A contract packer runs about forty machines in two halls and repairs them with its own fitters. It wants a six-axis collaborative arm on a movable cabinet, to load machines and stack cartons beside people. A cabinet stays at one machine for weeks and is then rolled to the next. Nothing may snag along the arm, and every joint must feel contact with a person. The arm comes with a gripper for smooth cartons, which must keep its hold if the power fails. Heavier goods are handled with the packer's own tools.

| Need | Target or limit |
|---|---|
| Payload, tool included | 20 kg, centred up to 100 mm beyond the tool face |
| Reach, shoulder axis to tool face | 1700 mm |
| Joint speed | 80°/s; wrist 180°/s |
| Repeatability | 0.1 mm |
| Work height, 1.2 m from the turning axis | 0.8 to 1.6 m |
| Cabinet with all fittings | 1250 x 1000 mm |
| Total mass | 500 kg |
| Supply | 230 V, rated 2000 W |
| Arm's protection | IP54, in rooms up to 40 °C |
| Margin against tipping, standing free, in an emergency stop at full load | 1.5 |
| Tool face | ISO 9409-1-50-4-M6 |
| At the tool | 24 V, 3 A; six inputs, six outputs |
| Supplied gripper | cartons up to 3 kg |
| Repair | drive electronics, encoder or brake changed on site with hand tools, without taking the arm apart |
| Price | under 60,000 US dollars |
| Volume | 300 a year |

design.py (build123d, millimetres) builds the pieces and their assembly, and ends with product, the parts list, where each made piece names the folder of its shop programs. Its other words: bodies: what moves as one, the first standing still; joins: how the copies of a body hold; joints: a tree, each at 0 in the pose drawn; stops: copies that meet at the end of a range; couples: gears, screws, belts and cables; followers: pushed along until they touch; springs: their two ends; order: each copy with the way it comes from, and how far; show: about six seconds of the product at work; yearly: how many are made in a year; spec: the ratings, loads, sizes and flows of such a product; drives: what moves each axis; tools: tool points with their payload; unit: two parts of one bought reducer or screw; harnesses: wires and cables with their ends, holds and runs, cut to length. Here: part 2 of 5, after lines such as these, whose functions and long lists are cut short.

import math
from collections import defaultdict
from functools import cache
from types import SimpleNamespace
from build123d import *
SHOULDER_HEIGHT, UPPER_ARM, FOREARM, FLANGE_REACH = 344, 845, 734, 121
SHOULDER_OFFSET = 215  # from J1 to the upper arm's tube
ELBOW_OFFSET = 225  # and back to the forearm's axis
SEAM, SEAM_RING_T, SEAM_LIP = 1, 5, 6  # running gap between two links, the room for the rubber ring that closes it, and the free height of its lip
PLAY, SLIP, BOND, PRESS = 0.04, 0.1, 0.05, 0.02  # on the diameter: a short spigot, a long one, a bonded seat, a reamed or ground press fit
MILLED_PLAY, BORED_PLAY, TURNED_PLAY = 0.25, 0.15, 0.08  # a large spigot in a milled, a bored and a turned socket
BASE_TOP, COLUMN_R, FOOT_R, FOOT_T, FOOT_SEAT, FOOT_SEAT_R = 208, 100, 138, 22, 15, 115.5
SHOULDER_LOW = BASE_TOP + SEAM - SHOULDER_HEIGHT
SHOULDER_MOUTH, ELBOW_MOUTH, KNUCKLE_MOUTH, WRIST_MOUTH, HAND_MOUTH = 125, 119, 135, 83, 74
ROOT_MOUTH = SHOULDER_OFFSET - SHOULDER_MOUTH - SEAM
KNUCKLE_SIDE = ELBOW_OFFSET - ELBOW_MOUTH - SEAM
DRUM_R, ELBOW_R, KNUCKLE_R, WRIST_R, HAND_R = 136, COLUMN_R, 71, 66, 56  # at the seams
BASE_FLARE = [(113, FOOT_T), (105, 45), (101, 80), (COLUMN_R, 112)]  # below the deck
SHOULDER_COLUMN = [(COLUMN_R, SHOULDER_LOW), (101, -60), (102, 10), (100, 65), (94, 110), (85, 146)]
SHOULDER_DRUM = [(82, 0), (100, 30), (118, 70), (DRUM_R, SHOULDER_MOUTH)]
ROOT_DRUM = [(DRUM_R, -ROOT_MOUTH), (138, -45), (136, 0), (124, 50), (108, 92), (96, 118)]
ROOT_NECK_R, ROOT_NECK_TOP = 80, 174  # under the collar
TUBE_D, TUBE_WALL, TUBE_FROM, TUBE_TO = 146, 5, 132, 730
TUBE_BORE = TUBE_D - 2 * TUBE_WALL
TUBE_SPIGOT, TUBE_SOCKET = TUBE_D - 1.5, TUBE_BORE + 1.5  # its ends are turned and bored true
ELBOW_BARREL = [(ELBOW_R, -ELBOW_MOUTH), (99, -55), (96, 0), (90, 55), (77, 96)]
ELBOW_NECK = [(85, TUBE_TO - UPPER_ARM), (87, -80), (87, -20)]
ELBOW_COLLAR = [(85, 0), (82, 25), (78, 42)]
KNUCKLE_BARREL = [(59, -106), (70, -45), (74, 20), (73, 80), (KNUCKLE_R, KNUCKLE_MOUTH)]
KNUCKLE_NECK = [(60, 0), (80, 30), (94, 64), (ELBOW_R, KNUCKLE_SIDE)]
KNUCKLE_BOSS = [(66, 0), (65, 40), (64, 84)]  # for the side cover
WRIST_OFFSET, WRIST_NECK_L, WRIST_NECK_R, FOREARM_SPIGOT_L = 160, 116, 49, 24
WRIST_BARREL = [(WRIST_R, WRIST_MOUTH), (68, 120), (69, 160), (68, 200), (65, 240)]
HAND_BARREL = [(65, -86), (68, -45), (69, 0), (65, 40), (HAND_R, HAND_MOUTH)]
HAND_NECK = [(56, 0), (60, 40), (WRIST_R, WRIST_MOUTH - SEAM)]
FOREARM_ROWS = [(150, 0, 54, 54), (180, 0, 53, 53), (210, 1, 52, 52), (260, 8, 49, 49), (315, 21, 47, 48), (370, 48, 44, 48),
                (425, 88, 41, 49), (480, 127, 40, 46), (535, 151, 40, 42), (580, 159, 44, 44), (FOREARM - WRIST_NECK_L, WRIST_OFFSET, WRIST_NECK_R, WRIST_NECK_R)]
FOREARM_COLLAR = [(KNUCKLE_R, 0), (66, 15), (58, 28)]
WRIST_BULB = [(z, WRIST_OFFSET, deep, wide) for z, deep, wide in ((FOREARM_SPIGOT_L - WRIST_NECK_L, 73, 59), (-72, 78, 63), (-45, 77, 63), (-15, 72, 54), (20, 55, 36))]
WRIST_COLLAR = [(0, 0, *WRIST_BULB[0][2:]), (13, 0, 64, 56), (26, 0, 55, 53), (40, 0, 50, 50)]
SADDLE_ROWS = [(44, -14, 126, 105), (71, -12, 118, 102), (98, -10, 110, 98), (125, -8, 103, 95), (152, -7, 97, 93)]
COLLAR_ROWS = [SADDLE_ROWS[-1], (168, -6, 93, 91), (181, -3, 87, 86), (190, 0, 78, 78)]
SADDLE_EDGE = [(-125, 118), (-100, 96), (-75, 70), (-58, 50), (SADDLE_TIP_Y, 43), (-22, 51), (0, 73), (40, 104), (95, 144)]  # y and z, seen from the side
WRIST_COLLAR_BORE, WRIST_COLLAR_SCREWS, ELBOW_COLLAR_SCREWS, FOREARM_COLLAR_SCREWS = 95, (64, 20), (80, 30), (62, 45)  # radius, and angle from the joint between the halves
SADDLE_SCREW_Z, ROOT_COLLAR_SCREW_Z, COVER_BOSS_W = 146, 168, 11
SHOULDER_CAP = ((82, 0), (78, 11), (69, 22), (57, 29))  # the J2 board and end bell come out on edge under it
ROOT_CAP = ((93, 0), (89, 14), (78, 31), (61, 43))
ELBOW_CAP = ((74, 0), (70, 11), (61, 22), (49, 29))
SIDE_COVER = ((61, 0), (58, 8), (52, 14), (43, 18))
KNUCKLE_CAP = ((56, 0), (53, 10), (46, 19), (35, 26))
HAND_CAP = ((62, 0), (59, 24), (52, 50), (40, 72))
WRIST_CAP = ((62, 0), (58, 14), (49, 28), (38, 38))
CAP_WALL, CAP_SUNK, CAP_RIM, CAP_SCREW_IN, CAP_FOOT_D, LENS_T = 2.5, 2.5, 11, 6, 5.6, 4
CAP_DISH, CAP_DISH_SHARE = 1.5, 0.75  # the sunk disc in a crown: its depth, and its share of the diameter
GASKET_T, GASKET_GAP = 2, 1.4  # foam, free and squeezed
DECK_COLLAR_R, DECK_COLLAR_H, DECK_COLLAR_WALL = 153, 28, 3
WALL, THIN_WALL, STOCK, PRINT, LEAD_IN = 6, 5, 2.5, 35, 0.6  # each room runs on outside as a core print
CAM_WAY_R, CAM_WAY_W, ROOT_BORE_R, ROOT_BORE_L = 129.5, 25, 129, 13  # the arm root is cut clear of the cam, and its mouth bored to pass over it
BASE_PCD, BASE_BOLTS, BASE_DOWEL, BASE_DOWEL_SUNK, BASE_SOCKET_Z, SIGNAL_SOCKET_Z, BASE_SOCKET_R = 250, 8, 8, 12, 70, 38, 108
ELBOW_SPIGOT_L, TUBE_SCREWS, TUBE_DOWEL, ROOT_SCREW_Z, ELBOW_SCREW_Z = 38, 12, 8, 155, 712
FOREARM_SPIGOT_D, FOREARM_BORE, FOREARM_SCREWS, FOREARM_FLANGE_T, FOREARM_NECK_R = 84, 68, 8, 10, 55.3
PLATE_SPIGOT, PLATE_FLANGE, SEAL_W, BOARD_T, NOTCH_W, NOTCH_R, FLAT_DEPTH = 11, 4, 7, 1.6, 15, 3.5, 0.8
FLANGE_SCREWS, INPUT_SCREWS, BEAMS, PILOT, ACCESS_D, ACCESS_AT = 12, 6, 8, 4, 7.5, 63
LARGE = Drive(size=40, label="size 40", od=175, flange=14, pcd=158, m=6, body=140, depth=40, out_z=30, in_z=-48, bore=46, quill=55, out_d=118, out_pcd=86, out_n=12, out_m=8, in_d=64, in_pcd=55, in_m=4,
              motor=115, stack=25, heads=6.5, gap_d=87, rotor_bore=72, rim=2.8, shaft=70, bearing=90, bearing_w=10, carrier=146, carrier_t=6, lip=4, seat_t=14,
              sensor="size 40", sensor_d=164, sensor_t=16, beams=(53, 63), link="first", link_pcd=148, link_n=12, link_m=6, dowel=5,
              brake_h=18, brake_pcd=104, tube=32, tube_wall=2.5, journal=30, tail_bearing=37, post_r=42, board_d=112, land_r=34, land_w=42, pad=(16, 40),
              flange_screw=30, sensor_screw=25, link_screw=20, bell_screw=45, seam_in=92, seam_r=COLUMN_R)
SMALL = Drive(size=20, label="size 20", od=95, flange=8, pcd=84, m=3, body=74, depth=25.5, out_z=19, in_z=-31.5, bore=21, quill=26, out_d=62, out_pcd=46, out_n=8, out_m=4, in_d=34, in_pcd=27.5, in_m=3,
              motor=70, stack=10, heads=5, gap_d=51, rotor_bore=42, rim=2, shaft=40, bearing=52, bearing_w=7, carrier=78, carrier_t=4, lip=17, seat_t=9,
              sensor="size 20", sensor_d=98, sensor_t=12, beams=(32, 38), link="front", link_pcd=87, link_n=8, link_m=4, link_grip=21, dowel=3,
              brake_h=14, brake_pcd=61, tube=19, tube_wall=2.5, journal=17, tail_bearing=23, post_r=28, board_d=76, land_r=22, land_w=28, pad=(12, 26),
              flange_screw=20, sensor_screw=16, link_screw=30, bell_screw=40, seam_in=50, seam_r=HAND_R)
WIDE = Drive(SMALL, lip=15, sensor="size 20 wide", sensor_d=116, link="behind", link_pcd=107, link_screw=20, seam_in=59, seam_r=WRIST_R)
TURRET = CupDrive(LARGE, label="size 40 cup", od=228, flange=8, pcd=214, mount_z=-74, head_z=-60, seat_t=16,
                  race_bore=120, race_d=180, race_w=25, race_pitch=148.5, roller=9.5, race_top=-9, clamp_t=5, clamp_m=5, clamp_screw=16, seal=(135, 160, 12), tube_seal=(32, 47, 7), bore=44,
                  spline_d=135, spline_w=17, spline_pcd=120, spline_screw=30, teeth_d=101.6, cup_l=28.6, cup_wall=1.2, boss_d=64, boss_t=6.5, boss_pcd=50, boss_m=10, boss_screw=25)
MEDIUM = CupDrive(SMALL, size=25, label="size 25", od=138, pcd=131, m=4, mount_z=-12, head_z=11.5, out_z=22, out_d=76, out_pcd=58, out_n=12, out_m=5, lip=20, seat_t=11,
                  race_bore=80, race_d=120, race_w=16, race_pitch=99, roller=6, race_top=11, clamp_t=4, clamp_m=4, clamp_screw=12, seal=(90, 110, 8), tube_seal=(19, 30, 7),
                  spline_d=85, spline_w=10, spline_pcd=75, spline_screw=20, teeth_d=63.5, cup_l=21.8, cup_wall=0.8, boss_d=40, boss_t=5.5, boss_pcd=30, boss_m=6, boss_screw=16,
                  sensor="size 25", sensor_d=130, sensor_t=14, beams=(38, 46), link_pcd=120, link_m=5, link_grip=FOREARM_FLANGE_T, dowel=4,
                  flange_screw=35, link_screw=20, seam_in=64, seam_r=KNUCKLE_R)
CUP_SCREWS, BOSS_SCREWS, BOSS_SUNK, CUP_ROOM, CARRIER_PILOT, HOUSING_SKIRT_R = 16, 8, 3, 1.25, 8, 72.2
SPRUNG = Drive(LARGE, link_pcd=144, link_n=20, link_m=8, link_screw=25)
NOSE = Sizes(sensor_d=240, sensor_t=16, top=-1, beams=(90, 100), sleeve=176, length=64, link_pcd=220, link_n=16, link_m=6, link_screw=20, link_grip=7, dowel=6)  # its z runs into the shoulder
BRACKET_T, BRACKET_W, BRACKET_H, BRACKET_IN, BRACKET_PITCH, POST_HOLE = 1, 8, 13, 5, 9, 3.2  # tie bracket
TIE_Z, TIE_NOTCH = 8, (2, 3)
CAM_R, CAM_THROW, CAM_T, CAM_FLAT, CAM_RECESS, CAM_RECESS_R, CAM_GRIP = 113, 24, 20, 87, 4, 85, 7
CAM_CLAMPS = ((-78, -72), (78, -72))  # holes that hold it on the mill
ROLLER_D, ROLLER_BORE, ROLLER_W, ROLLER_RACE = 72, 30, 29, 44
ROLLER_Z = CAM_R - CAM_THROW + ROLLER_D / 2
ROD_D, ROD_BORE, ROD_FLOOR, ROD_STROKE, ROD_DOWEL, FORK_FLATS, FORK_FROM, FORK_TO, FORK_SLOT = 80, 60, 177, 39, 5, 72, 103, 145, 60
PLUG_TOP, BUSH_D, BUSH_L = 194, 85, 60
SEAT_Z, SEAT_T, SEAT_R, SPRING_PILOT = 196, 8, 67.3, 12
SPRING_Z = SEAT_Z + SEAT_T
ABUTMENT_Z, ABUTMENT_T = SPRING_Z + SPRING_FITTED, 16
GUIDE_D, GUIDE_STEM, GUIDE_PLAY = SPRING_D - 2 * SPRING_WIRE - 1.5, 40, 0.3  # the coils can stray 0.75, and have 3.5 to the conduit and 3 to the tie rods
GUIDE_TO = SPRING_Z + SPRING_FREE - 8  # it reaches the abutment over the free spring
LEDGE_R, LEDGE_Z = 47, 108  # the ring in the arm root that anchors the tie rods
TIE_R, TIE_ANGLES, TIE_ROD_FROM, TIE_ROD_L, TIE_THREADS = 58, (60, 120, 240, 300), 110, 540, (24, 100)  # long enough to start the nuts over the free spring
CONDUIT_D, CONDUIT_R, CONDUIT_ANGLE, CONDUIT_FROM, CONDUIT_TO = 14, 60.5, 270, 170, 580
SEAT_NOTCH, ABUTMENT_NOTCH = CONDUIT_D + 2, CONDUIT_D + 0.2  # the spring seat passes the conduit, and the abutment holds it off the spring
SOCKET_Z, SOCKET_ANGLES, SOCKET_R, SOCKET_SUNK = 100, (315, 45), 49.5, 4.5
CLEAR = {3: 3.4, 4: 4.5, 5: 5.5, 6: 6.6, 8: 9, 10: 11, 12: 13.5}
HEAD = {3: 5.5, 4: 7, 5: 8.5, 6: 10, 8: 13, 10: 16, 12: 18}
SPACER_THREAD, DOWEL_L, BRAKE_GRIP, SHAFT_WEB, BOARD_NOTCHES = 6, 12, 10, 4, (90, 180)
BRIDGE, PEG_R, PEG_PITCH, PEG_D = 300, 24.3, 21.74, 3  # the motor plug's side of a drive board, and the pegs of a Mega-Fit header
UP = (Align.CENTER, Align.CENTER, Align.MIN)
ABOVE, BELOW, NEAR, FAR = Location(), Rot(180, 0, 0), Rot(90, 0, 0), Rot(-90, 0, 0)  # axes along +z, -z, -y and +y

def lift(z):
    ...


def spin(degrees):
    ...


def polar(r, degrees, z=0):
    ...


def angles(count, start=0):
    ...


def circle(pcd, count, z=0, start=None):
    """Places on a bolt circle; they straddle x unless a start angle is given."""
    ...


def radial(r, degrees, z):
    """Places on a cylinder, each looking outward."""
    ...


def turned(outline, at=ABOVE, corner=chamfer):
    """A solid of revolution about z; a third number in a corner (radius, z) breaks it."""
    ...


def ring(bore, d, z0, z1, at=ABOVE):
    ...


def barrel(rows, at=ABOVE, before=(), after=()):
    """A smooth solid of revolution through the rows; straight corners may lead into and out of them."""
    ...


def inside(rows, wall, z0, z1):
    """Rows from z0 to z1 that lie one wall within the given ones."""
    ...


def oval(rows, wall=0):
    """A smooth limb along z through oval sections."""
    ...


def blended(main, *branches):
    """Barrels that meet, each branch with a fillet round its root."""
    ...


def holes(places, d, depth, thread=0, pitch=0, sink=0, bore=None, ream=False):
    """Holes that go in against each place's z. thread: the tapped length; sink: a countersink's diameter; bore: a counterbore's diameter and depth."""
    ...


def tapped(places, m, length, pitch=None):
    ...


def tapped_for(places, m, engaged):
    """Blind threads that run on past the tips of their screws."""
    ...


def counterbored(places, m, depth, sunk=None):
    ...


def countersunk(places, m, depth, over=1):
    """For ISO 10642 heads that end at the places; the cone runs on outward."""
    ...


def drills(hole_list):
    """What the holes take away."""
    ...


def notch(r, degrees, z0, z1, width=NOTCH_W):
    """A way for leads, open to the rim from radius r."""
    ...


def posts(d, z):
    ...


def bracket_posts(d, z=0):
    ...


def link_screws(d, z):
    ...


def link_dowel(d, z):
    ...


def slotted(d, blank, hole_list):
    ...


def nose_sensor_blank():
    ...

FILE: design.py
def nose_sensor_holes():
    rim, drive = [p * BELOW for p in link_screws(NOSE, -NOSE.sensor_t)], [p * BELOW for p in circle(SPRUNG.pcd, FLANGE_SCREWS, -NOSE.length)]
    return (counterbored(rim, NOSE.link_m, NOSE.sensor_t + 1, NOSE.sensor_t - NOSE.link_grip) + holes([link_dowel(NOSE, 0)], NOSE.dowel + 0.02, NOSE.sensor_t + 1, ream=True)
            + tapped(drive, SPRUNG.m, SPRUNG.seat_t + 2))


@cache
def make_nose_sensor():
    """An outer ring on the shoulder and a sleeve that carries the J2 drive and the cam, joined by eight beams."""
    return slotted(NOSE, nose_sensor_blank(), nose_sensor_holes())


@cache
def make_gauge_bridge(d):
    """A foil ring with shear gauges over the beams, and its potted amplifier."""
    with BuildPart() as bridge:
        add(ring(2 * d.beams[0] + 2, 2 * d.beams[1] - 3, d.top, d.top + 0.6))
        with Locations((0, sum(d.beams) / 2 - 1, d.top)):
            Box(12, 6, 4, align=UP)
    return bridge.part


def board_blank(d, screws, notches):
    with BuildPart() as board:
        Cylinder(d.board_d / 2, BOARD_T, align=UP)
        Hole(d.tube / 2 + 1.5)
        with Locations(*screws):
            Hole(POST_HOLE / 2)
        if d is LARGE:
            with Locations(spin(BRIDGE) * Pos(PEG_R, 0)), GridLocations(0, PEG_PITCH, 1, 2):
                Hole(PEG_D / 2)
        for degrees in notches:
            add(notch(d.post_r - 1, degrees, 0, BOARD_T), mode=Mode.SUBTRACT)
    return board.part


@cache
def make_drive_board(d):
    return board_blank(d, posts(d, 0) + bracket_posts(d)[1:], BOARD_NOTCHES)


@cache
def make_tool_board():
    return board_blank(SMALL, posts(SMALL, 0)[1:], ())


def folded(path, width, t, radius, plane=Plane.XZ):
    """A strip whose middle follows the path, bent with that inner radius."""
    with BuildPart() as strip:
        with BuildSketch(plane):
            with BuildLine(mode=Mode.PRIVATE) as middle:
                FilletPolyline(*path, radius=radius + t / 2)
            trace(middle.line, t)
        extrude(amount=width / 2, both=True)
    return strip.part


def tie_bracket_path(d):
    outer = d.board_d / 2 - BRACKET_T / 2
    return [(BRACKET_IN, BRACKET_H), (BRACKET_IN, BRACKET_T / 2), (outer, BRACKET_T / 2), (outer, BRACKET_H)]


def tie_notches(d):
    """They keep each tie from sliding off its finger."""
    return [(x, side * BRACKET_W / 2, TIE_Z) for x, _ in tie_bracket_path(d)[::3] for side in (-1, 1)]


@cache
def make_tie_bracket(d):
    """One finger takes the wires that leave the cable tube, the other those that arrive past the rim."""
    with BuildPart() as bracket:
        add(folded(tie_bracket_path(d), BRACKET_W, BRACKET_T, BRACKET_T))
        with Locations(*bracket_posts(d)):
            Hole(POST_HOLE / 2)
        with Locations(*tie_notches(d)):
            Box(BRACKET_T, *TIE_NOTCH, mode=Mode.SUBTRACT)
    return bracket.part


@cache
def make_seam_ring(inner, outer):
    """Only its greased lip bears on the next link."""
    root, top = SEAM_RING_T / 2, SEAM_RING_T - SEAM / 2
    with BuildPart() as band:
        add(turned([(inner, 0), (outer, 0), (outer - 0.1, top), (inner + 4.8, top), (inner + 4.5, root), (inner + 3.2, root), (inner + 3.1, SEAM_LIP), (inner + 2.5, SEAM_LIP),
                    (inner + 1.6, root), (inner, root)]))
    return band.part


# ================================================================ where each cartridge sits in the casting that holds it, and in the one that it turns
J1_IN_BASE = lift(BASE_TOP - LARGE.lip)
J1_IN_SHOULDER = lift(-SHOULDER_HEIGHT) * J1_IN_BASE
J2_IN_ROOT = NEAR * lift(-LARGE.flange - CAM_T / 2)
J2_IN_SHOULDER = Pos(0, -SHOULDER_OFFSET, 0) * J2_IN_ROOT
NOSE_IN_SHOULDER = J2_IN_SHOULDER * lift(-SPRUNG.carrier_t - NOSE.length) * BELOW * spin(180)
J3_IN_ELBOW = FAR * lift(ELBOW_MOUTH - LARGE.lip) * spin(90)
J3_IN_KNUCKLE = Pos(0, -ELBOW_OFFSET, 0) * J3_IN_ELBOW
J4_IN_KNUCKLE = lift(KNUCKLE_MOUTH - MEDIUM.lip) * spin(-90)
J5_IN_WRIST = NEAR * lift(-WRIST_MOUTH - WIDE.lip) * spin(-90)
J6_IN_HAND = lift(HAND_MOUTH - SMALL.lip) * spin(90)
# the rims that the caps sit in
SHOULDER_RIM, ROOT_RIM, ELBOW_RIM = lift(SHOULDER_COLUMN[-1][1]), NEAR * lift(ROOT_DRUM[-1][1]), NEAR * lift(ELBOW_BARREL[-1][1])
KNUCKLE_RIM, SIDE_RIM = BELOW * lift(-KNUCKLE_BARREL[0][1]), FAR * lift(KNUCKLE_BOSS[-1][1])
WRIST_RIM, HAND_RIM = FAR * lift(WRIST_BARREL[-1][1]) * spin(ACCESS_AT), BELOW * lift(-HAND_BARREL[0][1])
WRIST_NECK_END = Pos(0, WRIST_OFFSET, -WRIST_NECK_L) * BELOW
WRIST_COLLAR_AT = WRIST_NECK_END * lift(-FOREARM_SPIGOT_L)


# ================================================================ machined seats of the castings
def seat(at, bores=(), spigot=None):
    """A machined end at z = 0 of its place: bores of (radius, depth), each within the last, and a spigot or rebate of (radius, length, outer radius)."""
    return SimpleNamespace(at=at, bores=bores, spigot=spigot)


def cutters(seats):
    """What machining the seats takes away; the first bore and the spigot get a lead-in."""
    solids = []
    for s in seats:
        if s.bores:
            outline, z = [(0, 1), (s.bores[0][0] + LEAD_IN + 1, 1)], -LEAD_IN
            for r, depth in s.bores:
                outline, z = outline + [(r, z), (r, -depth)], -depth
            solids.append(turned(outline + [(0, z)], s.at * spin(7)))
        if s.spigot:
            r, length, outer = s.spigot
            solids.append(turned([(r - LEAD_IN - 1, 1), (outer + 4, 1), (outer + 4, -length), (r, -length), (r, -LEAD_IN)], s.at * spin(7)))
    return solids


def drive_seat(d, at):
    return seat(at * lift(d.lip), [(d.od / 2 + 0.5, d.lip + d.carrier_t), (d.carrier / 2, d.lip + d.carrier_t + d.seat_t + 2)], (d.seam_in, SEAM_RING_T - SEAM, d.seam_r))


def drive_seat_room(d, z):
    """The cored opening under a drive's seat, where the reducer's flange lies at z."""
    return [(d.carrier / 2 - STOCK, z - d.carrier_t - d.seat_t + 2), (d.carrier / 2 - STOCK, z - d.carrier_t + STOCK), (d.od / 2 + 0.5 - STOCK, z - d.carrier_t + STOCK + 1), (d.od / 2 + 0.5 - STOCK, z + d.lip + PRINT)]


def drive_holes(d, at):
    return tapped([at * p for p in circle(d.pcd, FLANGE_SCREWS, -d.carrier_t)], d.m, d.seat_t + 2)


def cup_seat(d, at):
    return seat(at * lift(d.mount_z), [(d.carrier / 2, CARRIER_PILOT + 6)])


def cup_seat_room(d, z):
    """The cored opening in a casting that ends at z, under a cup drive's flange."""
    return [(d.carrier / 2 - STOCK, z - 17), (d.carrier / 2 - STOCK, z + PRINT)]


def cup_seat_holes(d, at):
    return tapped([at * p for p in circle(d.pcd, CUP_SCREWS, d.mount_z)], d.m, d.seat_t + 2)


def opening_r(d):
    return max(d.beams[1] + 1, d.sensor_d / 2 - 18)


def sensor_seat(d, at):
    """The socket that goes over a drive's output and is centred on its torque sensor."""
    deep = d.top - d.lip - SEAM
    skirt = [(d.od / 2 + 1.5, deep - PILOT)] if d is LARGE else []
    return seat(at * lift(d.lip + SEAM) * BELOW, skirt + [(d.sensor_d / 2, deep)])


def sensor_holes(d, at):
    """In the link's face on the sensor."""
    places = [at * p * BELOW for p in link_screws(d, d.top)]
    screws = holes(places, CLEAR[d.link_m], d.link_grip + 1) if d.link == "front" else tapped(places, d.link_m, 2.5 * d.link_m + 1)
    return screws + holes([at * link_dowel(d, d.top) * BELOW], d.dowel - PRESS, DOWEL_L / 2 + 1, ream=True)


def cap_seat(cap, rim):
    return seat(rim, [(cap[0][0] + 0.3, CAP_SUNK)])


def cap_screws(cap, z=0):
    return circle(2 * (cap[0][0] - CAP_SCREW_IN), 4, z)


def cap_holes(cap, rim):
    return tapped([rim * p for p in cap_screws(cap, -CAP_SUNK)], 3, 8)


def cap_room(cap, z, lip=10):
    return [(cap[0][0] - CAP_RIM, z - lip), (cap[0][0] - CAP_RIM, z + PRINT)]


def flipped(corners):
    return [(r, -z) for r, z in reversed(corners)]


def cast_spigot(r, shoulder_r, length, at):
    return turned([(0, 0), (shoulder_r - 0.3, 0), (r + STOCK, 6), (r + STOCK, length), (0, length)], at * spin(90))


def casting(skin, room, seats, hole_list):
    with BuildPart() as link:
        add(skin)
        add(room, mode=Mode.SUBTRACT)
        for cutter in cutters(seats):
            add(cutter, mode=Mode.SUBTRACT)
        add(drills(hole_list), mode=Mode.SUBTRACT)
    return link.part


# ================================================================ base
BASE_SOCKET, SIGNAL_SOCKET = radial(BASE_SOCKET_R, [0], BASE_SOCKET_Z)[0], radial(BASE_SOCKET_R + 4, [0], SIGNAL_SOCKET_Z)[0]
BASE_END = BASE_TOP - TURRET.lip + TURRET.mount_z


def base_skin():
    with BuildPart() as skin:
        add(barrel(BASE_FLARE, spin(90), before=[(FOOT_R, 0), (FOOT_R, FOOT_SEAT - 1)], after=[(TURRET.od / 2, BASE_END - 14), (TURRET.od / 2, BASE_END)]))
        add(turned([(0, 0), (17, 0), (21, -11), (0, -11)], BASE_SOCKET))  # bosses for the connectors
        add(turned([(0, 0), (9.5, 0), (12, -9), (0, -9)], SIGNAL_SOCKET))
    return skin.part


def base_room():
    return barrel(inside(BASE_FLARE, WALL, FOOT_T + 2, BASE_END - 26), spin(90), [(108, -PRINT), (108, 8)], cup_seat_room(TURRET, BASE_END))


def base_seats():
    return [seat(BELOW), cup_seat(TURRET, J1_IN_BASE)]


def base_holes():
    return (cup_seat_holes(TURRET, J1_IN_BASE) + holes([p * BELOW for p in circle(BASE_PCD, BASE_BOLTS)], CLEAR[12], FOOT_SEAT + 1)
            + holes([p * BELOW for p in circle(BASE_PCD, 2)], BASE_DOWEL + 0.02, 8.5, ream=True) + tapped([BASE_SOCKET], 20, 16, 1.5) + tapped([SIGNAL_SOCKET], 12, 15, 1))


@cache
def make_base():
    return hollowed(casting(base_skin(), base_room(), base_seats(), base_holes()), [ring(2 * FOOT_SEAT_R, 3 * FOOT_R, FOOT_SEAT, FOOT_T + 1)])


# ================================================================ shoulder
DRUM_RING_R = ROOT_BORE_R  # its lip runs on the middle of the arm root's faced rim


def shoulder_skin():
    return blended(barrel(SHOULDER_COLUMN, spin(90)), (barrel(SHOULDER_DRUM, NEAR * spin(-90)), 12))


def shoulder_room():
    floor = SHOULDER_LOW - LARGE.lip - SEAM + LARGE.top
    skirt, opening, nose, recess = LARGE.od / 2 + 1.5 - STOCK, opening_r(LARGE), NOSE.beams[1] + 2, NOSE.sensor_d / 2 - STOCK
    with BuildPart() as room:
        add(barrel(inside(SHOULDER_DRUM, WALL, 2, SHOULDER_MOUTH - 23), NEAR * spin(-90), after=[(nose, SHOULDER_MOUTH - 17), (nose, SHOULDER_MOUTH - PILOT + STOCK), (recess, SHOULDER_MOUTH - 0.5), (recess, SHOULDER_MOUTH + PRINT)]))
        add(turned([(0, SHOULDER_LOW), (COLUMN_R - 4, SHOULDER_LOW), (COLUMN_R - 4, floor + 12.5, 5), (0, floor + 12.5)], spin(90), fillet), mode=Mode.SUBTRACT)  # wall round the J1 socket
        add(barrel(inside(SHOULDER_COLUMN, WALL + 1, floor + 17, SHOULDER_COLUMN[-1][1] - 17), spin(90),
                   [(skirt, SHOULDER_LOW - PRINT), (skirt, floor - PILOT - STOCK - 1), (opening, floor - STOCK), (opening, floor + 13)], cap_room(SHOULDER_CAP, SHOULDER_COLUMN[-1][1])))
    return room.part


def shoulder_seats():
    return [sensor_seat(LARGE, J1_IN_SHOULDER), cap_seat(SHOULDER_CAP, SHOULDER_RIM), seat(NEAR * lift(SHOULDER_MOUTH), [(NOSE.sensor_d / 2, PILOT)], (DRUM_RING_R, SEAM_RING_T - SEAM, DRUM_R))]


def shoulder_holes():
    nose = (tapped([NOSE_IN_SHOULDER * p * BELOW for p in link_screws(NOSE, 0)], NOSE.link_m, 19)
            + holes([NOSE_IN_SHOULDER * link_dowel(NOSE, 0) * BELOW], NOSE.dowel - PRESS, DOWEL_L / 2 + 1, ream=True))
    return sensor_holes(LARGE, J1_IN_SHOULDER) + nose + cap_holes(SHOULDER_CAP, SHOULDER_RIM)


@cache
def make_shoulder():
    return casting(shoulder_skin(), shoulder_room(), shoulder_seats(), shoulder_holes())


# ================================================================ upper arm: root, tube, elbow housing
ROOT_HUB = LARGE.top - LARGE.flange - CAM_T / 2  # the face on the J2 output flange, from the tube's middle
ROOT_HUB_R, ROOT_HUB_T = 88, 17
ROD_WAY_Z, GUSSET_FROM, GUSSET_R = 97, -30, 77  # the floor of the push rod's way; the gusset starts below J2, and stays outside the hub's screws
ROOT_SCREWS = radial(ROOT_NECK_R - 0.6, angles(TUBE_SCREWS, 15), ROOT_SCREW_Z)
ELBOW_SCREWS = radial(TUBE_D / 2, angles(TUBE_SCREWS, 15), ELBOW_SCREW_Z)
ROOT_DOWEL, ELBOW_DOWEL = radial(ROOT_NECK_R, [0], ROOT_SCREW_Z)[0], radial(TUBE_D / 2, [0], ELBOW_SCREW_Z)[0]  # they keep J3 parallel to J2
SADDLE_SCREW, ROOT_COLLAR_SCREW = [radial(ROOT_NECK_R, [90], z)[0] for z in (SADDLE_SCREW_Z, ROOT_COLLAR_SCREW_Z)]  # at the back
ELBOW_COLLAR_AT = lift(TUBE_TO - UPPER_ARM) * BELOW


def half_collar_screws(r, degrees):
    return [Pos(*polar(r, a)) for a in (degrees, 180 - degrees)]


def collar_screws(at, screws):
    return [at * spin(half) * p for half in (0, 180) for p in half_collar_screws(*screws)]


def root_skin():
    return blended(barrel(ROOT_DRUM, NEAR * spin(-90)), (ring(0, 2 * ROOT_NECK_R, 20, ROOT_NECK_TOP, spin(90)), 3))


def root_web():
    """The hub and its web, seen from the cap. A gusset on it carries the spring's force and the arm's side bending round the push rod"""
    opening, hub, back = opening_r(LARGE), ROOT_HUB + ROOT_HUB_T, LEDGE_R + THIN_WALL
    with BuildPart() as web:
        with BuildSketch(Plane.YZ):
            Polygon((0, GUSSET_FROM), (0, DRUM_R), (-back, DRUM_R), (-back, ROD_WAY_Z), (-ROOT_HUB + 2, GUSSET_FROM), align=None)
        extrude(amount=DRUM_R, both=True)
        add(turned([(0, 0), (GUSSET_R, 0), (GUSSET_R, hub - 3), (ROD_WAY_Z - 3, back + 1), (0, back + 1)], NEAR * spin(-90)), mode=Mode.SUBTRACT)
        add(turned([(opening, 0), (opening, hub), (ROOT_HUB_R - 8, hub - 1), (ROOT_HUB_R + 6, ROOT_HUB + 4), (DRUM_R, ROOT_HUB - 1), (DRUM_R, 0)], NEAR * spin(-90)))
        fillet(web.edges().filter_by(GeomType.CIRCLE).sort_by_distance((0, -hub, GUSSET_R))[0], 5)
    return web.part


def root_room():
    opening, rim, bore, mouth, half = opening_r(LARGE), ROOT_DRUM[-1][1], TUBE_SPIGOT / 2 - STOCK, ROOT_BORE_R - STOCK, CAM_WAY_W / 2 - STOCK
    under_cap, web = barrel(inside(ROOT_DRUM, WALL, ROOT_HUB - PILOT, rim - 11), NEAR * spin(-90), after=cap_room(ROOT_CAP, rim, 8)), root_web()
    with BuildPart() as room:
        add(under_cap)
        add(web, mode=Mode.SUBTRACT)
        fillet(new_edges(under_cap, web, combined=room.part).filter_by(GeomType.BSPLINE), 3)  # where the web meets the drum
        add(barrel(inside(ROOT_DRUM, WALL, -ROOT_MOUTH + 16, ROOT_HUB - 9), NEAR * spin(-90), [(mouth, -ROOT_MOUTH - PRINT), (mouth, -ROOT_MOUTH + 6)],
                   [(ROOT_HUB_R, ROOT_HUB - PILOT), (opening, ROOT_HUB - STOCK), (opening, ROOT_HUB + 5)]))
        add(turned([(0, LEDGE_Z), (TIE_R + 9, LEDGE_Z, 4), (ROOT_NECK_R - 1, TUBE_FROM - 6), (ROOT_NECK_R - 1, TUBE_FROM + 6), (0, TUBE_FROM + 6)], spin(90), fillet), mode=Mode.SUBTRACT)
        add(turned([(0, -half), (CAM_WAY_R - STOCK, -half, 2), (CAM_WAY_R - STOCK, half, 2), (0, half)], NEAR * spin(-90), fillet))  # the cam's way through the ledge
        add(turned([(0, ROD_WAY_Z), (LEDGE_R, ROD_WAY_Z, 4), (LEDGE_R, TUBE_FROM - 5), (LEDGE_R + 6, TUBE_FROM - 0.5), (LEDGE_R + 9, TUBE_FROM + STOCK), (bore, TUBE_FROM + STOCK, 2),
                    (bore, ROOT_NECK_TOP + PRINT), (0, ROOT_NECK_TOP + PRINT)], spin(90), fillet))
    return room.part


def root_seats():
    return [seat(FAR * lift(ROOT_MOUTH), [(ROOT_BORE_R, ROOT_BORE_L), (LARGE.sensor_d / 2, ROOT_MOUTH + ROOT_HUB)]), cap_seat(ROOT_CAP, ROOT_RIM),
            seat(lift(ROOT_NECK_TOP), [(TUBE_SPIGOT / 2 + PLAY, ROOT_NECK_TOP - TUBE_FROM)])]


def root_holes():
    ledge = TUBE_FROM - LEDGE_Z
    return (sensor_holes(SPRUNG, J2_IN_ROOT) + cap_holes(ROOT_CAP, ROOT_RIM) + countersunk(ROOT_SCREWS, 8, 8) + holes([ROOT_DOWEL], TUBE_DOWEL - PRESS, 10, ream=True)
            + tapped(tie_places(TUBE_FROM), 10, ledge + 3) + holes(conduit_place(TUBE_FROM), CONDUIT_D, ledge + 1) + tapped([SADDLE_SCREW, ROOT_COLLAR_SCREW], 3, 14))


@cache
def make_arm_root():
    return hollowed(casting(root_skin(), root_room(), root_seats(), root_holes()), [ring(0, 2 * CAM_WAY_R, -CAM_WAY_W / 2, CAM_WAY_W / 2, NEAR * spin(-83))])


def arm_tube_blank():
    socket, spigot, plug, elbow = TUBE_SOCKET / 2, TUBE_SPIGOT / 2, PLUG_TOP + 1, TUBE_TO - ELBOW_SPIGOT_L - 1
    return turned([(socket, TUBE_FROM, 0.6), (spigot, TUBE_FROM, 0.6), (spigot, ROOT_NECK_TOP + 1), (TUBE_D / 2, ROOT_NECK_TOP + 4), (TUBE_D / 2, TUBE_TO, 0.6),
                   (socket, TUBE_TO, 0.6), (socket, elbow), (TUBE_BORE / 2, elbow - 3), (TUBE_BORE / 2, plug + 3), (socket, plug)])


def arm_tube_holes():
    return (holes(radial(TUBE_D / 2, angles(TUBE_SCREWS, 15), ROOT_SCREW_Z), CLEAR[8], TUBE_WALL + 1) + holes(ELBOW_SCREWS, CLEAR[6], TUBE_WALL + 1)
            + holes([ROOT_DOWEL * lift(TUBE_D / 2 - ROOT_NECK_R), ELBOW_DOWEL], TUBE_DOWEL + 0.02, TUBE_WALL + 1, ream=True))


@cache
def make_arm_tube():
    with BuildPart() as tube:
        add(arm_tube_blank())
        add(drills(arm_tube_holes()), mode=Mode.SUBTRACT)
    return tube.part


ELBOW_SPIGOT_END = TUBE_TO - UPPER_ARM - ELBOW_SPIGOT_L


def elbow_skin():
    with BuildPart() as skin:
        add(blended(barrel(ELBOW_BARREL, NEAR * spin(90)), (barrel(ELBOW_NECK, spin(90)), 12)))
        add(cast_spigot(TUBE_SOCKET / 2, ELBOW_NECK[0][0], ELBOW_SPIGOT_L, lift(TUBE_TO - UPPER_ARM) * BELOW))
    return skin.part


def elbow_room():
    seat_z, rim, bore = ELBOW_MOUTH - LARGE.lip, ELBOW_BARREL[-1][1], TUBE_BORE / 2 - 9
    with BuildPart() as room:
        add(barrel(inside(ELBOW_BARREL, THIN_WALL, 23 - seat_z, rim - 18), NEAR * spin(90), flipped(drive_seat_room(LARGE, seat_z)), cap_room(ELBOW_CAP, rim)))
        add(barrel(inside(ELBOW_NECK, WALL, TUBE_TO - UPPER_ARM + 14, -22), spin(90), [(bore, ELBOW_SPIGOT_END - PRINT), (bore, TUBE_TO - UPPER_ARM + 5)]))
    return room.part


def elbow_seats():
    return [drive_seat(LARGE, J3_IN_ELBOW), cap_seat(ELBOW_CAP, ELBOW_RIM), seat(lift(ELBOW_SPIGOT_END) * BELOW, spigot=(TUBE_SOCKET / 2 - PLAY, ELBOW_SPIGOT_L, ELBOW_NECK[0][0]))]

def elbow_holes():
    on_spigot = lambda places: [lift(-UPPER_ARM) * p * lift((TUBE_SOCKET - TUBE_D) / 2) for p in places]
    return drive_holes(LARGE, J3_IN_ELBOW) + cap_holes(ELBOW_CAP, ELBOW_RIM) + tapped(on_spigot(ELBOW_SCREWS), 6, 12) + holes(on_spigot([ELBOW_DOWEL]), TUBE_DOWEL - PRESS, 12, ream=True)


def elbow_collar_holes():
    return tapped(collar_screws(ELBOW_COLLAR_AT, ELBOW_COLLAR_SCREWS), 3, 7)


@cache
def make_elbow_housing():
    return casting(elbow_skin(), elbow_room(), elbow_seats(), elbow_holes() + elbow_collar_holes())


# ================================================================ elbow knuckle
KNUCKLE_END = KNUCKLE_MOUTH - MEDIUM.lip + MEDIUM.mount_z


def knuckle_skin():
    with BuildPart() as skin:
        add(blended(barrel(KNUCKLE_BARREL), (barrel(KNUCKLE_NECK, NEAR * spin(90)), 9), (barrel(KNUCKLE_BOSS, FAR * spin(90)), 7)))
        split(bisect_by=Plane.XY.offset(KNUCKLE_END), keep=Keep.BOTTOM)
    return skin.part


def knuckle_room():
    rim = -KNUCKLE_BARREL[0][1]
    floor, skirt, opening = KNUCKLE_SIDE + LARGE.lip + SEAM - LARGE.top, LARGE.od / 2 + 1.5 - STOCK, opening_r(LARGE)
    with BuildPart() as room:
        add(barrel(inside(KNUCKLE_BARREL, THIN_WALL, 17 - rim, KNUCKLE_END - 22), ABOVE, flipped(cap_room(KNUCKLE_CAP, rim)), cup_seat_room(MEDIUM, KNUCKLE_END)))
        add(turned([(0, floor - 13), (82, floor - 13, 6), (96, floor + 12), (0, floor + 12)], NEAR * spin(90), fillet), mode=Mode.SUBTRACT)  # floor of the J3 socket
        add(turned([(0, 15), (opening - 6, 15), (opening, 30), (opening, floor + STOCK), (skirt, floor + PILOT + STOCK + 1), (skirt, KNUCKLE_SIDE + PRINT), (0, KNUCKLE_SIDE + PRINT)], NEAR * spin(90)))
        add(ring(0, 2 * (SIDE_COVER[0][0] - CAP_RIM), 20, KNUCKLE_BOSS[-1][1] + PRINT, FAR * spin(90)))
    return room.part


def knuckle_seats():
    return [sensor_seat(LARGE, J3_IN_KNUCKLE), cap_seat(SIDE_COVER, SIDE_RIM), cup_seat(MEDIUM, J4_IN_KNUCKLE), cap_seat(KNUCKLE_CAP, KNUCKLE_RIM)]


def knuckle_holes():
    return sensor_holes(LARGE, J3_IN_KNUCKLE) + cap_holes(SIDE_COVER, SIDE_RIM) + cup_seat_holes(MEDIUM, J4_IN_KNUCKLE) + cap_holes(KNUCKLE_CAP, KNUCKLE_RIM)


@cache
def make_elbow_knuckle():
    return casting(knuckle_skin(), knuckle_room(), knuckle_seats(), knuckle_holes())


# ================================================================ forearm
FOREARM_END = FOREARM - WRIST_NECK_L + FOREARM_SPIGOT_L
FOREARM_FLANGE = KNUCKLE_MOUTH - MEDIUM.lip + MEDIUM.top + FOREARM_FLANGE_T  # the face under its screws
FOREARM_COLLAR_AT = lift(FOREARM_FLANGE) * spin(90)


def forearm_screws(r):
    return [Pos(0, WRIST_OFFSET, 0) * p for p in radial(r, angles(FOREARM_SCREWS, 22.5), FOREARM_SPIGOT_L / 2 - WRIST_NECK_L)]


def forearm_skin():
    with BuildPart() as skin:
        add(oval(FOREARM_ROWS))
        add(turned([(0, KNUCKLE_MOUTH + SEAM), (KNUCKLE_R, KNUCKLE_MOUTH + SEAM), (KNUCKLE_R, FOREARM_FLANGE + 2), (FOREARM_NECK_R + 1, FOREARM_FLANGE + 5), (50, FOREARM_FLANGE + 15), (0, FOREARM_FLANGE + 15)], spin(90)))
        add(cast_spigot(FOREARM_SPIGOT_D / 2, WRIST_NECK_R, FOREARM_SPIGOT_L, Pos(0, WRIST_OFFSET, FOREARM - WRIST_NECK_L)))
    return skin.part


def forearm_room():
    start, end, mouth, bore = FOREARM_ROWS[1], FOREARM_ROWS[-2], opening_r(MEDIUM), FOREARM_BORE / 2
    with BuildPart() as room:
        add(oval(FOREARM_ROWS[1:-1], THIN_WALL))
        add(turned([(0, KNUCKLE_MOUTH + SEAM - PRINT), (mouth, KNUCKLE_MOUTH + SEAM - PRINT), (mouth, start[0] - 16), (start[2] - THIN_WALL, start[0]), (0, start[0])], spin(90)))
        add(oval([end, (end[0] + 30, WRIST_OFFSET, bore + THIN_WALL, bore + THIN_WALL)], THIN_WALL))
        add(ring(0, 2 * bore, end[0] + 30, FOREARM_END + PRINT, Pos(0, WRIST_OFFSET, 0) * spin(90)))
    return room.part


def forearm_seats():
    return [sensor_seat(MEDIUM, J4_IN_KNUCKLE), seat(Pos(0, WRIST_OFFSET, FOREARM_END), spigot=((FOREARM_SPIGOT_D - BORED_PLAY) / 2, FOREARM_SPIGOT_L, WRIST_NECK_R))]


def forearm_holes():
    collar = tapped([p * BELOW * lift(FOREARM_FLANGE_T) for p in collar_screws(FOREARM_COLLAR_AT, FOREARM_COLLAR_SCREWS)], 3, FOREARM_FLANGE_T + 2)
    return sensor_holes(MEDIUM, J4_IN_KNUCKLE) + collar + tapped([lift(FOREARM) * p for p in forearm_screws(FOREARM_SPIGOT_D / 2)], 5, 10)


@cache
def make_forearm():
    return hollowed(casting(forearm_skin(), forearm_room(), forearm_seats(), forearm_holes()), [ring(2 * FOREARM_NECK_R, 3 * KNUCKLE_R, FOREARM_FLANGE, FOREARM_FLANGE + 8)])


# ================================================================ wrist and hand housings
def wrist_skin():
    """The forearm ends in a bulb, which runs out into the barrel round J5."""
    (face, y, deep, wide), neck = WRIST_BULB[0], WRIST_NECK_R + STOCK
    stock = (face - 2, y, deep - 1, wide - 1)
    with BuildPart() as skin:
        add(blended(barrel(WRIST_BARREL, FAR * spin(-90)), (oval(WRIST_BULB), 20)))
        add(oval([stock, (face, y, deep - 0.3, wide - 0.3)]))
        add(oval([(face - STOCK - 2, y, neck + 0.3, neck + 0.3), stock]))
        add(ring(0, 2 * neck, -FOREARM_SPIGOT_L, 0, WRIST_NECK_END * spin(90)))
    return skin.part


def wrist_room():
    seat_z, rim, bore = -WRIST_MOUTH - WIDE.lip, WRIST_BARREL[-1][1], FOREARM_SPIGOT_D / 2 - STOCK
    face, y, deep, wide = WRIST_BULB[0]
    floor = (face + WALL + 3, y, deep + 2, wide + 2)
    with BuildPart() as room:
        add(oval([floor, *WRIST_BULB[2:]], THIN_WALL))
        add(oval([(face + WALL, y, bore, bore), floor], THIN_WALL))
        fillet(room.edges().sort_by_distance((deep, y, floor[0])).filter_by(Plane.XY)[0], 4)
        add(ring(0, 2 * bore, -FOREARM_SPIGOT_L - 2 * WALL, PRINT, WRIST_NECK_END * spin(90)))
        add(turned([(0, WRIST_MOUTH), (WRIST_R, WRIST_MOUTH), (WRIST_R, 4 - seat_z), (WRIST_R - 12, 13 - seat_z, 5), (0, 13 - seat_z)], FAR * spin(-90), fillet), mode=Mode.SUBTRACT)  # ring for the J5 screws
        add(barrel(inside(WRIST_BARREL, THIN_WALL, 17 - seat_z, rim - 18), FAR * spin(-90), flipped(drive_seat_room(WIDE, seat_z)), cap_room(WRIST_CAP, rim)))
    return room.part


def wrist_seats():
    return [drive_seat(WIDE, J5_IN_WRIST), cap_seat(WRIST_CAP, WRIST_RIM), seat(WRIST_NECK_END, [(FOREARM_SPIGOT_D / 2, FOREARM_SPIGOT_L + 2)], (WRIST_NECK_R, FOREARM_SPIGOT_L, WRIST_BULB[0][2]))]


def wrist_holes():
    behind = lambda z: [Rot(0, ACCESS_AT, 0) * J5_IN_WRIST * p for p in link_screws(WIDE, z)]  # the hand's screws go in with J5 at this angle
    access = holes(behind(WIDE.lip), ACCESS_D, WIDE.lip + 19) + holes([WRIST_RIM * p for p in link_screws(WIDE, -CAP_SUNK)], ACCESS_D, 16)
    return drive_holes(WIDE, J5_IN_WRIST) + access + cap_holes(WRIST_CAP, WRIST_RIM) + countersunk(forearm_screws(WRIST_NECK_R), 5, 8)


def wrist_collar_holes():
    return tapped(collar_screws(WRIST_COLLAR_AT, WRIST_COLLAR_SCREWS), 3, 11)


@cache
def make_wrist_housing():
    return casting(wrist_skin(), wrist_room(), wrist_seats(), wrist_holes() + wrist_collar_holes())


def hand_skin():
    return blended(barrel(HAND_BARREL, spin(-90)), (barrel(HAND_NECK, FAR * spin(90)), 6))


def hand_room():
    seat_z, rim = HAND_MOUTH - SMALL.lip, -HAND_BARREL[0][1]
    floor, opening, socket = WRIST_MOUTH + WIDE.lip - WIDE.top, opening_r(WIDE), WIDE.sensor_d / 2 - STOCK
    with BuildPart() as room:
        add(barrel(inside(HAND_BARREL, THIN_WALL, 17 - rim, seat_z - 16), spin(-90), flipped(cap_room(HAND_CAP, rim)), drive_seat_room(SMALL, seat_z)))
        add(turned([(0, floor - 12), (WIDE.sensor_d / 2, floor - 12, 3), (WIDE.sensor_d / 2 + 4, floor), (0, floor)], FAR * spin(90), fillet), mode=Mode.SUBTRACT)  # floor of the J5 socket
        add(turned([(0, 20), (opening + 4, 20), (opening + 4, floor + STOCK), (socket, floor + STOCK + 1), (socket, WRIST_MOUTH - SEAM + PRINT), (0, WRIST_MOUTH - SEAM + PRINT)], FAR * spin(90)))
    return room.part


def hand_seats():
    return [drive_seat(SMALL, J6_IN_HAND), cap_seat(HAND_CAP, HAND_RIM), sensor_seat(WIDE, J5_IN_WRIST)]


def hand_holes():
    return drive_holes(SMALL, J6_IN_HAND) + cap_holes(HAND_CAP, HAND_RIM) + sensor_holes(WIDE, J5_IN_WRIST)


@cache
def make_hand_housing():
    return casting(hand_skin(), hand_room(), hand_seats(), hand_holes())


# ================================================================ caps and collars
def hollowed(outside, rooms):
    with BuildPart() as shell:
        add(outside)
        for room in rooms:
            add(room, mode=Mode.SUBTRACT)
    return shell.part


def scallops(places, r, z0, z1):
    """Round toward the middle and open toward the rim, with draft."""
    with BuildPart() as scallop:
        with BuildSketch(Plane.XY.offset(z0)):
            with Locations((r + 3, 0)):
                SlotCenterToCenter(2 * r + 6, 2 * r)
        extrude(amount=z1 - z0, taper=-1.2)
    return [place * spin(math.degrees(math.atan2(place.position.Y, place.position.X))) * scallop.part for place in places]


def with_screw_wells(outside, room, places, m, floor, high):
    """Wells for the screws' heads, each in a boss; they drain outward."""
    well = HEAD[m] / 2 + 0.45
    bores = [turned([(0, 0), (CLEAR[m] / 2, 0), (CLEAR[m] / 2 + 0.05, floor), (0, floor)], place) for place in places]
    return hollowed(outside, scallops(places, well, floor, high + 1) + bores), [hollowed(room, scallops(places, well + 2.1, 0, high))]


def halved(solid, gap=0):
    """The half on the +y side; its joint face has draft."""
    with BuildPart() as half:
        add(solid)
        split(bisect_by=Plane(Rot(-91, 0, 0)).offset(gap))
    return half.part


def cap_foot(rows):
    """Height of the feet under a cap's screws: they stand on the casting, and so set the gaskets' squeeze"""
    return 2 * GASKET_GAP + LENS_T if rows == HAND_CAP else GASKET_GAP


def cap_form(rows):
    """The outside of a moulding, and the rooms under it."""
    disc, high = CAP_DISH_SHARE * rows[-1][0], rows[-1][1]
    dish = lambda r, z: turned([(0, z - CAP_DISH), (r - CAP_DISH, z - CAP_DISH), (r + 1, z + 1), (0, z + 1)])
    with BuildPart() as dome:
        add(barrel(rows))
        fillet(dome.edges().filter_by(GeomType.CIRCLE).sort_by(Axis.Z)[-1], 4)
        add(dish(disc, high), mode=Mode.SUBTRACT)
        Cylinder(rows[0][0] + 0.1, CAP_SUNK - GASKET_GAP, align=UP)  # a land for the gate, within the casting's recess
    room = hollowed(barrel(inside(rows, CAP_WALL, 0, high - CAP_WALL)), [dish(disc + 1, high - CAP_WALL)])
    outside, rooms = with_screw_wells(dome.part, room, cap_screws(rows), 3, CAP_WALL, high)
    bore, rim, foot = CLEAR[3] / 2, CAP_FOOT_D / 2, cap_foot(rows)
    with BuildPart() as cap:
        add(outside)
        add([turned([(bore, 0), (bore + foot / 100, -foot), (rim - foot / 100, -foot), (rim, 0)], place) for place in cap_screws(rows)])
    return cap.part, rooms


@cache
def make_cap(rows):
    return hollowed(*cap_form(rows))


@cache
def make_rim_ring(rows, t):
    """A cap's gasket, or the status light's lens."""
    with BuildPart() as flat:
        Cylinder(rows[0][0], t, align=UP)
        Hole(rows[0][0] - 2 * CAP_SCREW_IN)
        with Locations(*cap_screws(rows)):
            Hole((CAP_FOOT_D + 0.3) / 2)
    return flat.part


def cover_boss(screw, top):
    """Inside a cover of the arm root, it bears on the neck under that screw"""
    with BuildPart() as boss:
        with BuildSketch(Plane.XY.offset(top)):
            with Locations((0, ROOT_NECK_R + (screw.position.Z + COVER_BOSS_W / 2 - top) / 100)):
                Rectangle(COVER_BOSS_W, COVER_BOSS_W, align=(Align.CENTER, Align.MIN))
        extrude(amount=screw.position.Z - COVER_BOSS_W / 2 - top, taper=0.6)
    return boss.part


def cover_screw_well(screw, length=COVER_BOSS_W):
    bore, well = CLEAR[3] / 2, HEAD[3] / 2 + 0.45
    return turned([(0, 0), (bore, 0), (bore + 0.05, CAP_WALL), (well, CAP_WALL), (well + (length - CAP_WALL) / 50, length), (0, length)], screw)


def saddle_form():
    with BuildPart() as under:
        with BuildSketch(Plane.YZ):
            with BuildLine():
                Spline(*SADDLE_EDGE)
                Polyline(SADDLE_EDGE[0], (SADDLE_EDGE[0][0], 0), (SADDLE_EDGE[-1][0], 0), SADDLE_EDGE[-1])
            make_face()
        extrude(amount=2 * DRUM_R, both=True)
    room = hollowed(oval(SADDLE_ROWS, CAP_WALL), [cover_boss(SADDLE_SCREW, SADDLE_ROWS[-1][0] + 1)])
    return oval(SADDLE_ROWS), [room, barrel([(r + 0.16, z) for r, z in ROOT_DRUM], NEAR * spin(-90)), under.part]


@cache
def make_saddle():
    """Helps the root collar to hide the tube's lower screws, and runs out into the arm root's drum in a tongue on each side."""
    outside, rooms = saddle_form()
    return hollowed(outside, [*rooms, cover_screw_well(SADDLE_SCREW)])


def under_roof(rows):
    """The room in an oval collar."""
    low, high = rows[0][0], rows[-1][0]
    return oval([(z - CAP_WALL * ((z - low) / (high - low)) ** 3, *rest) for z, *rest in rows], CAP_WALL)


def root_collar_form():
    low, high = COLLAR_ROWS[0][0], COLLAR_ROWS[-1][0]
    return oval(COLLAR_ROWS), [hollowed(under_roof(COLLAR_ROWS), [cover_boss(ROOT_COLLAR_SCREW, high)]), ring(0, TUBE_D + 0.3, low, high)]


@cache
def make_root_collar():
    outside, rooms = root_collar_form()
    return hollowed(outside, [*rooms, cover_screw_well(ROOT_COLLAR_SCREW)])


def half_collar_form(rows, bore, screws):
    (wide, _), (middle, z), (narrow, high) = rows
    room = turned([(0, 0), (wide - CAP_WALL, 0), (middle - CAP_WALL, z), (narrow - 2, high - CAP_WALL), (bore, high - CAP_WALL), (bore, high), (0, high)], spin(-90))
    return with_screw_wells(halved(barrel(rows, spin(-90))), room, half_collar_screws(*screws), 3, CAP_WALL, high)


def elbow_collar_form():
    return half_collar_form(ELBOW_COLLAR, TUBE_D / 2 + 0.15, ELBOW_COLLAR_SCREWS)


@cache
def make_elbow_collar():
    """One of the two halves that hide the tube's upper screws."""
    return hollowed(*elbow_collar_form())


def forearm_collar_form():
    return half_collar_form(FOREARM_COLLAR, FOREARM_ROWS[1][2] + 0.15, FOREARM_COLLAR_SCREWS)


@cache
def make_forearm_collar():
    """One of the two halves that hide the forearm's screws"""
    return hollowed(*forearm_collar_form())


def wrist_collar_form():
    high = WRIST_COLLAR[-1][0]
    with BuildPart() as room:
        add(under_roof(WRIST_COLLAR))
        add(ring(0, WRIST_COLLAR_BORE, 0, high, spin(-90)))
    return with_screw_wells(halved(oval(WRIST_COLLAR), SLIP), room.part, half_collar_screws(*WRIST_COLLAR_SCREWS), 3, CAP_WALL, high)


@cache
def make_wrist_collar():
    """One of the two halves that lead from the forearm into the wrist's bulb, over the screws that join them."""
    return hollowed(*wrist_collar_form())


def deck_collar_screws(z):
    return [Pos(*polar(DECK_COLLAR_R - 8, a, z)) for a in (45, 135)]


def deck_collar_form():
    bore, r, high, wall = COLUMN_R + 1, DECK_COLLAR_R, DECK_COLLAR_H, DECK_COLLAR_WALL
    outside = turned([(0, 0), (r, 0), (r - 3, 13, 6), (bore + 7, high - 9, 6), (bore + wall, high), (0, high)], spin(-90), fillet)
    room = turned([(0, 0), (r - wall, 0), (r - 2.5 - wall, 13.5 - wall, 3), (bore + 5, high - 8.5 - wall, 6), (bore, high - 2), (bore, high), (0, high)], spin(-90), fillet)
    return with_screw_wells(halved(outside), room, deck_collar_screws(0), 4, wall, high)


@cache
def make_deck_collar():
    """One of the two halves that close the deck round the base."""
    return hollowed(*deck_collar_form())


# ================================================================ gravity compensator
def tie_places(z):
    return [Pos(*polar(TIE_R, a, z)) for a in TIE_ANGLES]


def conduit_place(z):
    return [Pos(*polar(CONDUIT_R, CONDUIT_ANGLE, z))]


def cam_screws(z):
    """None lies under the track's thin crown."""
    return [p for p in circle(LARGE.pcd, FLANGE_SCREWS, z) if p.position.Y < LARGE.body / 2]


def cam_holes():
    floor = CAM_T - CAM_RECESS
    return counterbored(cam_screws(floor), LARGE.m, floor + 1, floor - CAM_GRIP)


def cam_clamp_holes():
    return holes([Pos(x, y, CAM_T) for x, y in CAM_CLAMPS], CLEAR[6], CAM_T + 1)


def cam_outline(stock=0):
    with BuildSketch() as outline:
        with Locations((0, -CAM_THROW)):
            Circle(CAM_R + stock)
        with Locations((0, -CAM_FLAT - CAM_R)):  # the roller never comes here
            Rectangle(3 * CAM_R, 2 * CAM_R, mode=Mode.SUBTRACT)
        Circle((LARGE.body + PLAY) / 2 - stock, mode=Mode.SUBTRACT)
    return outline.sketch


def roller_lift(degrees):
    along, across, _ = polar(CAM_THROW, degrees)
    return math.sqrt((CAM_R + ROLLER_D / 2) ** 2 - across ** 2) - along - ROLLER_Z


@cache
def make_cam():
    """An eccentric on the shoulder: the farther the arm leans, the more it lifts the roller. Its rim overhangs the output flange."""
    with BuildPart() as cam:
        extrude(cam_outline(), amount=CAM_T)
        add(ring(0, 2 * CAM_RECESS_R, CAM_T - CAM_RECESS, CAM_T), mode=Mode.SUBTRACT)
        add(drills(cam_holes() + cam_clamp_holes()), mode=Mode.SUBTRACT)
    return cam.part


SEAT_DOWEL = Pos((ROD_D + ROD_BORE) / 4, 0, SEAT_Z)


def push_rod_blank():
    r = (ROD_D - PLAY) / 2
    return turned([(0, FORK_FROM), (r, FORK_FROM, 1.5), (r, SEAT_Z, 1), (ROD_BORE / 2, SEAT_Z, 0.5), (ROD_BORE / 2, ROD_FLOOR), (0, ROD_FLOOR)])


def push_rod_holes():
    return holes([lift(ROLLER_Z) * NEAR * lift(FORK_FLATS / 2)], ROLLER_BORE - 1.5 * PRESS, FORK_FLATS + 1, ream=True) + holes([SEAT_DOWEL], ROD_DOWEL - PRESS, DOWEL_L / 2 + 1, ream=True)


@cache
def make_push_rod():
    """A roller tappet: its bush lies level with the roller and takes the cam's side thrust."""
    with BuildPart() as rod:
        add(push_rod_blank())
        with Locations((0, 0, FORK_FROM)):
            Box(ROD_D, ROLLER_W + 0.4, FORK_SLOT, align=UP, mode=Mode.SUBTRACT)
            with GridLocations(0, FORK_FLATS + 10, 1, 2):
                Box(ROD_D, 10, FORK_TO - FORK_FROM, align=UP, mode=Mode.SUBTRACT)
        add(drills(push_rod_holes()), mode=Mode.SUBTRACT)
    return rod.part


def guide_plug_blank():
    r = TUBE_SOCKET / 2 - PLAY
    return turned([(BUSH_D / 2, TUBE_FROM, 0.6), (r, TUBE_FROM, 0.6), (r, PLUG_TOP, 1), (BUSH_D / 2, PLUG_TOP, 0.6)])  # H7 for an ISO 3547 wrapped bush


def guide_plug_holes():
    through = PLUG_TOP - TUBE_FROM + 1
    return (tapped(radial(TUBE_SOCKET / 2, angles(TUBE_SCREWS, 15), ROOT_SCREW_Z), 8, 16.5) + holes(tie_places(PLUG_TOP), CLEAR[10], through)
            + holes(conduit_place(PLUG_TOP), CONDUIT_D - 2, through, bore=(CONDUIT_D + 0.1, PLUG_TOP - CONDUIT_FROM))
            + holes([ROOT_DOWEL * lift(TUBE_SOCKET / 2 - ROOT_NECK_R)], TUBE_DOWEL + 0.5, (TUBE_SOCKET - BUSH_D) / 2 + 1))  # the dowel is driven on into this hole to free the tube


@cache
def make_guide_plug():
    """Takes the tube's lower screws and guides the push rod; the spring's force passes it in the tie rods."""
    with BuildPart() as plug:
        add(guide_plug_blank())
        add(drills(guide_plug_holes()), mode=Mode.SUBTRACT)
    return plug.part


SPRING_PILOT_R, GUIDE_SCREW, GUIDE_SCREW_L = GUIDE_D / 2, lift(SEAT_Z - PILOT) * BELOW, 35


def spring_seat_blank():
    pilot, socket, top = (ROD_BORE - SLIP) / 2, (GUIDE_STEM + SLIP) / 2, SPRING_Z + SPRING_PILOT
    return turned([(0, SEAT_Z - PILOT), (pilot, SEAT_Z - PILOT, 0.5), (pilot, SEAT_Z), (SEAT_R, SEAT_Z, 0.5), (SEAT_R, SPRING_Z, 0.5), (SPRING_PILOT_R, SPRING_Z), (SPRING_PILOT_R, top, 1),
                   (socket, top, 0.5), (socket, SPRING_Z), (0, SPRING_Z)])


def spring_seat_holes():
    return (holes([p * BELOW for p in tie_places(SEAT_Z)], CLEAR[10], SEAT_T + 1) + holes([SEAT_DOWEL * BELOW], ROD_DOWEL + 0.1, SEAT_T + 1)
            + holes([GUIDE_SCREW], CLEAR[8], PILOT + SEAT_T + 1))


@cache
def make_spring_seat():
    with BuildPart() as seat_plate:
        add(spring_seat_blank())
        add(notch(CONDUIT_R - SEAT_NOTCH / 2, CONDUIT_ANGLE, SEAT_Z, SPRING_Z, SEAT_NOTCH), mode=Mode.SUBTRACT)
        add(drills(spring_seat_holes()), mode=Mode.SUBTRACT)
    return seat_plate.part


def spring_guide_blank():
    r, stem, low, stop = GUIDE_D / 2, GUIDE_STEM / 2, SPRING_Z + SPRING_PILOT, ABUTMENT_Z - SPRING_PILOT - ROD_STROKE
    return turned([(0, SPRING_Z + 1), (stem, SPRING_Z + 1, 1), (stem, low), (r, low, 1), (r, stop, 3), (stem, stop), (stem, GUIDE_TO, 2), (0, GUIDE_TO)])


def spring_guide_holes():
    return tapped_for([lift(SPRING_Z + 1) * BELOW], 8, GUIDE_SCREW_L - PILOT - SEAT_T - 1)


@cache
def make_spring_guide():
    """Keeps the spring from bowing. It stands on the spring seat, slides in the abutment, and its shoulder ends the stroke."""
    with BuildPart() as guide:
        add(spring_guide_blank())
        add(drills(spring_guide_holes()), mode=Mode.SUBTRACT)
    return guide.part


def abutment_blank():
    bore, low, top = (GUIDE_STEM + GUIDE_PLAY) / 2, ABUTMENT_Z - SPRING_PILOT, ABUTMENT_Z + ABUTMENT_T
    return turned([(bore, low, 1), (SPRING_PILOT_R, low, 2), (SPRING_PILOT_R, ABUTMENT_Z), (SEAT_R, ABUTMENT_Z, 0.5), (SEAT_R, top, 0.5), (bore, top, 0.5)])


def abutment_holes():
    return holes(tie_places(ABUTMENT_Z + ABUTMENT_T), CLEAR[10], ABUTMENT_T + 1)


@cache
def make_abutment():
    with BuildPart() as plate:
        add(abutment_blank())
        add(notch(CONDUIT_R - ABUTMENT_NOTCH / 2, CONDUIT_ANGLE, ABUTMENT_Z, ABUTMENT_Z + ABUTMENT_T, ABUTMENT_NOTCH), mode=Mode.SUBTRACT)
        add(drills(abutment_holes()), mode=Mode.SUBTRACT)
    return plate.part


@cache
def make_plain_tube(d, wall, length):
    with BuildPart() as tube:
        Cylinder(d / 2, length, align=UP)
        Hole(d / 2 - wall)
    return tube.part


@cache
def make_ground_rod(d, length, stock=0):
    with BuildPart() as rod:
        Cylinder(d / 2 + stock, length, align=UP)
        chamfer(rod.edges().filter_by(GeomType.CIRCLE), 1 + stock)
    return rod.part


@cache
def make_tie_rod():
    """Threaded at its ends only; the spring seat slides on the plain shank."""
    with BuildPart() as rod:
        Cylinder(5, TIE_ROD_L, align=UP)
        chamfer(rod.edges().filter_by(GeomType.CIRCLE), 0.6)
    return rod.part


# ================================================================ tool flange and gripper
SOCKETS = radial(SOCKET_R, SOCKET_ANGLES, SOCKET_Z)
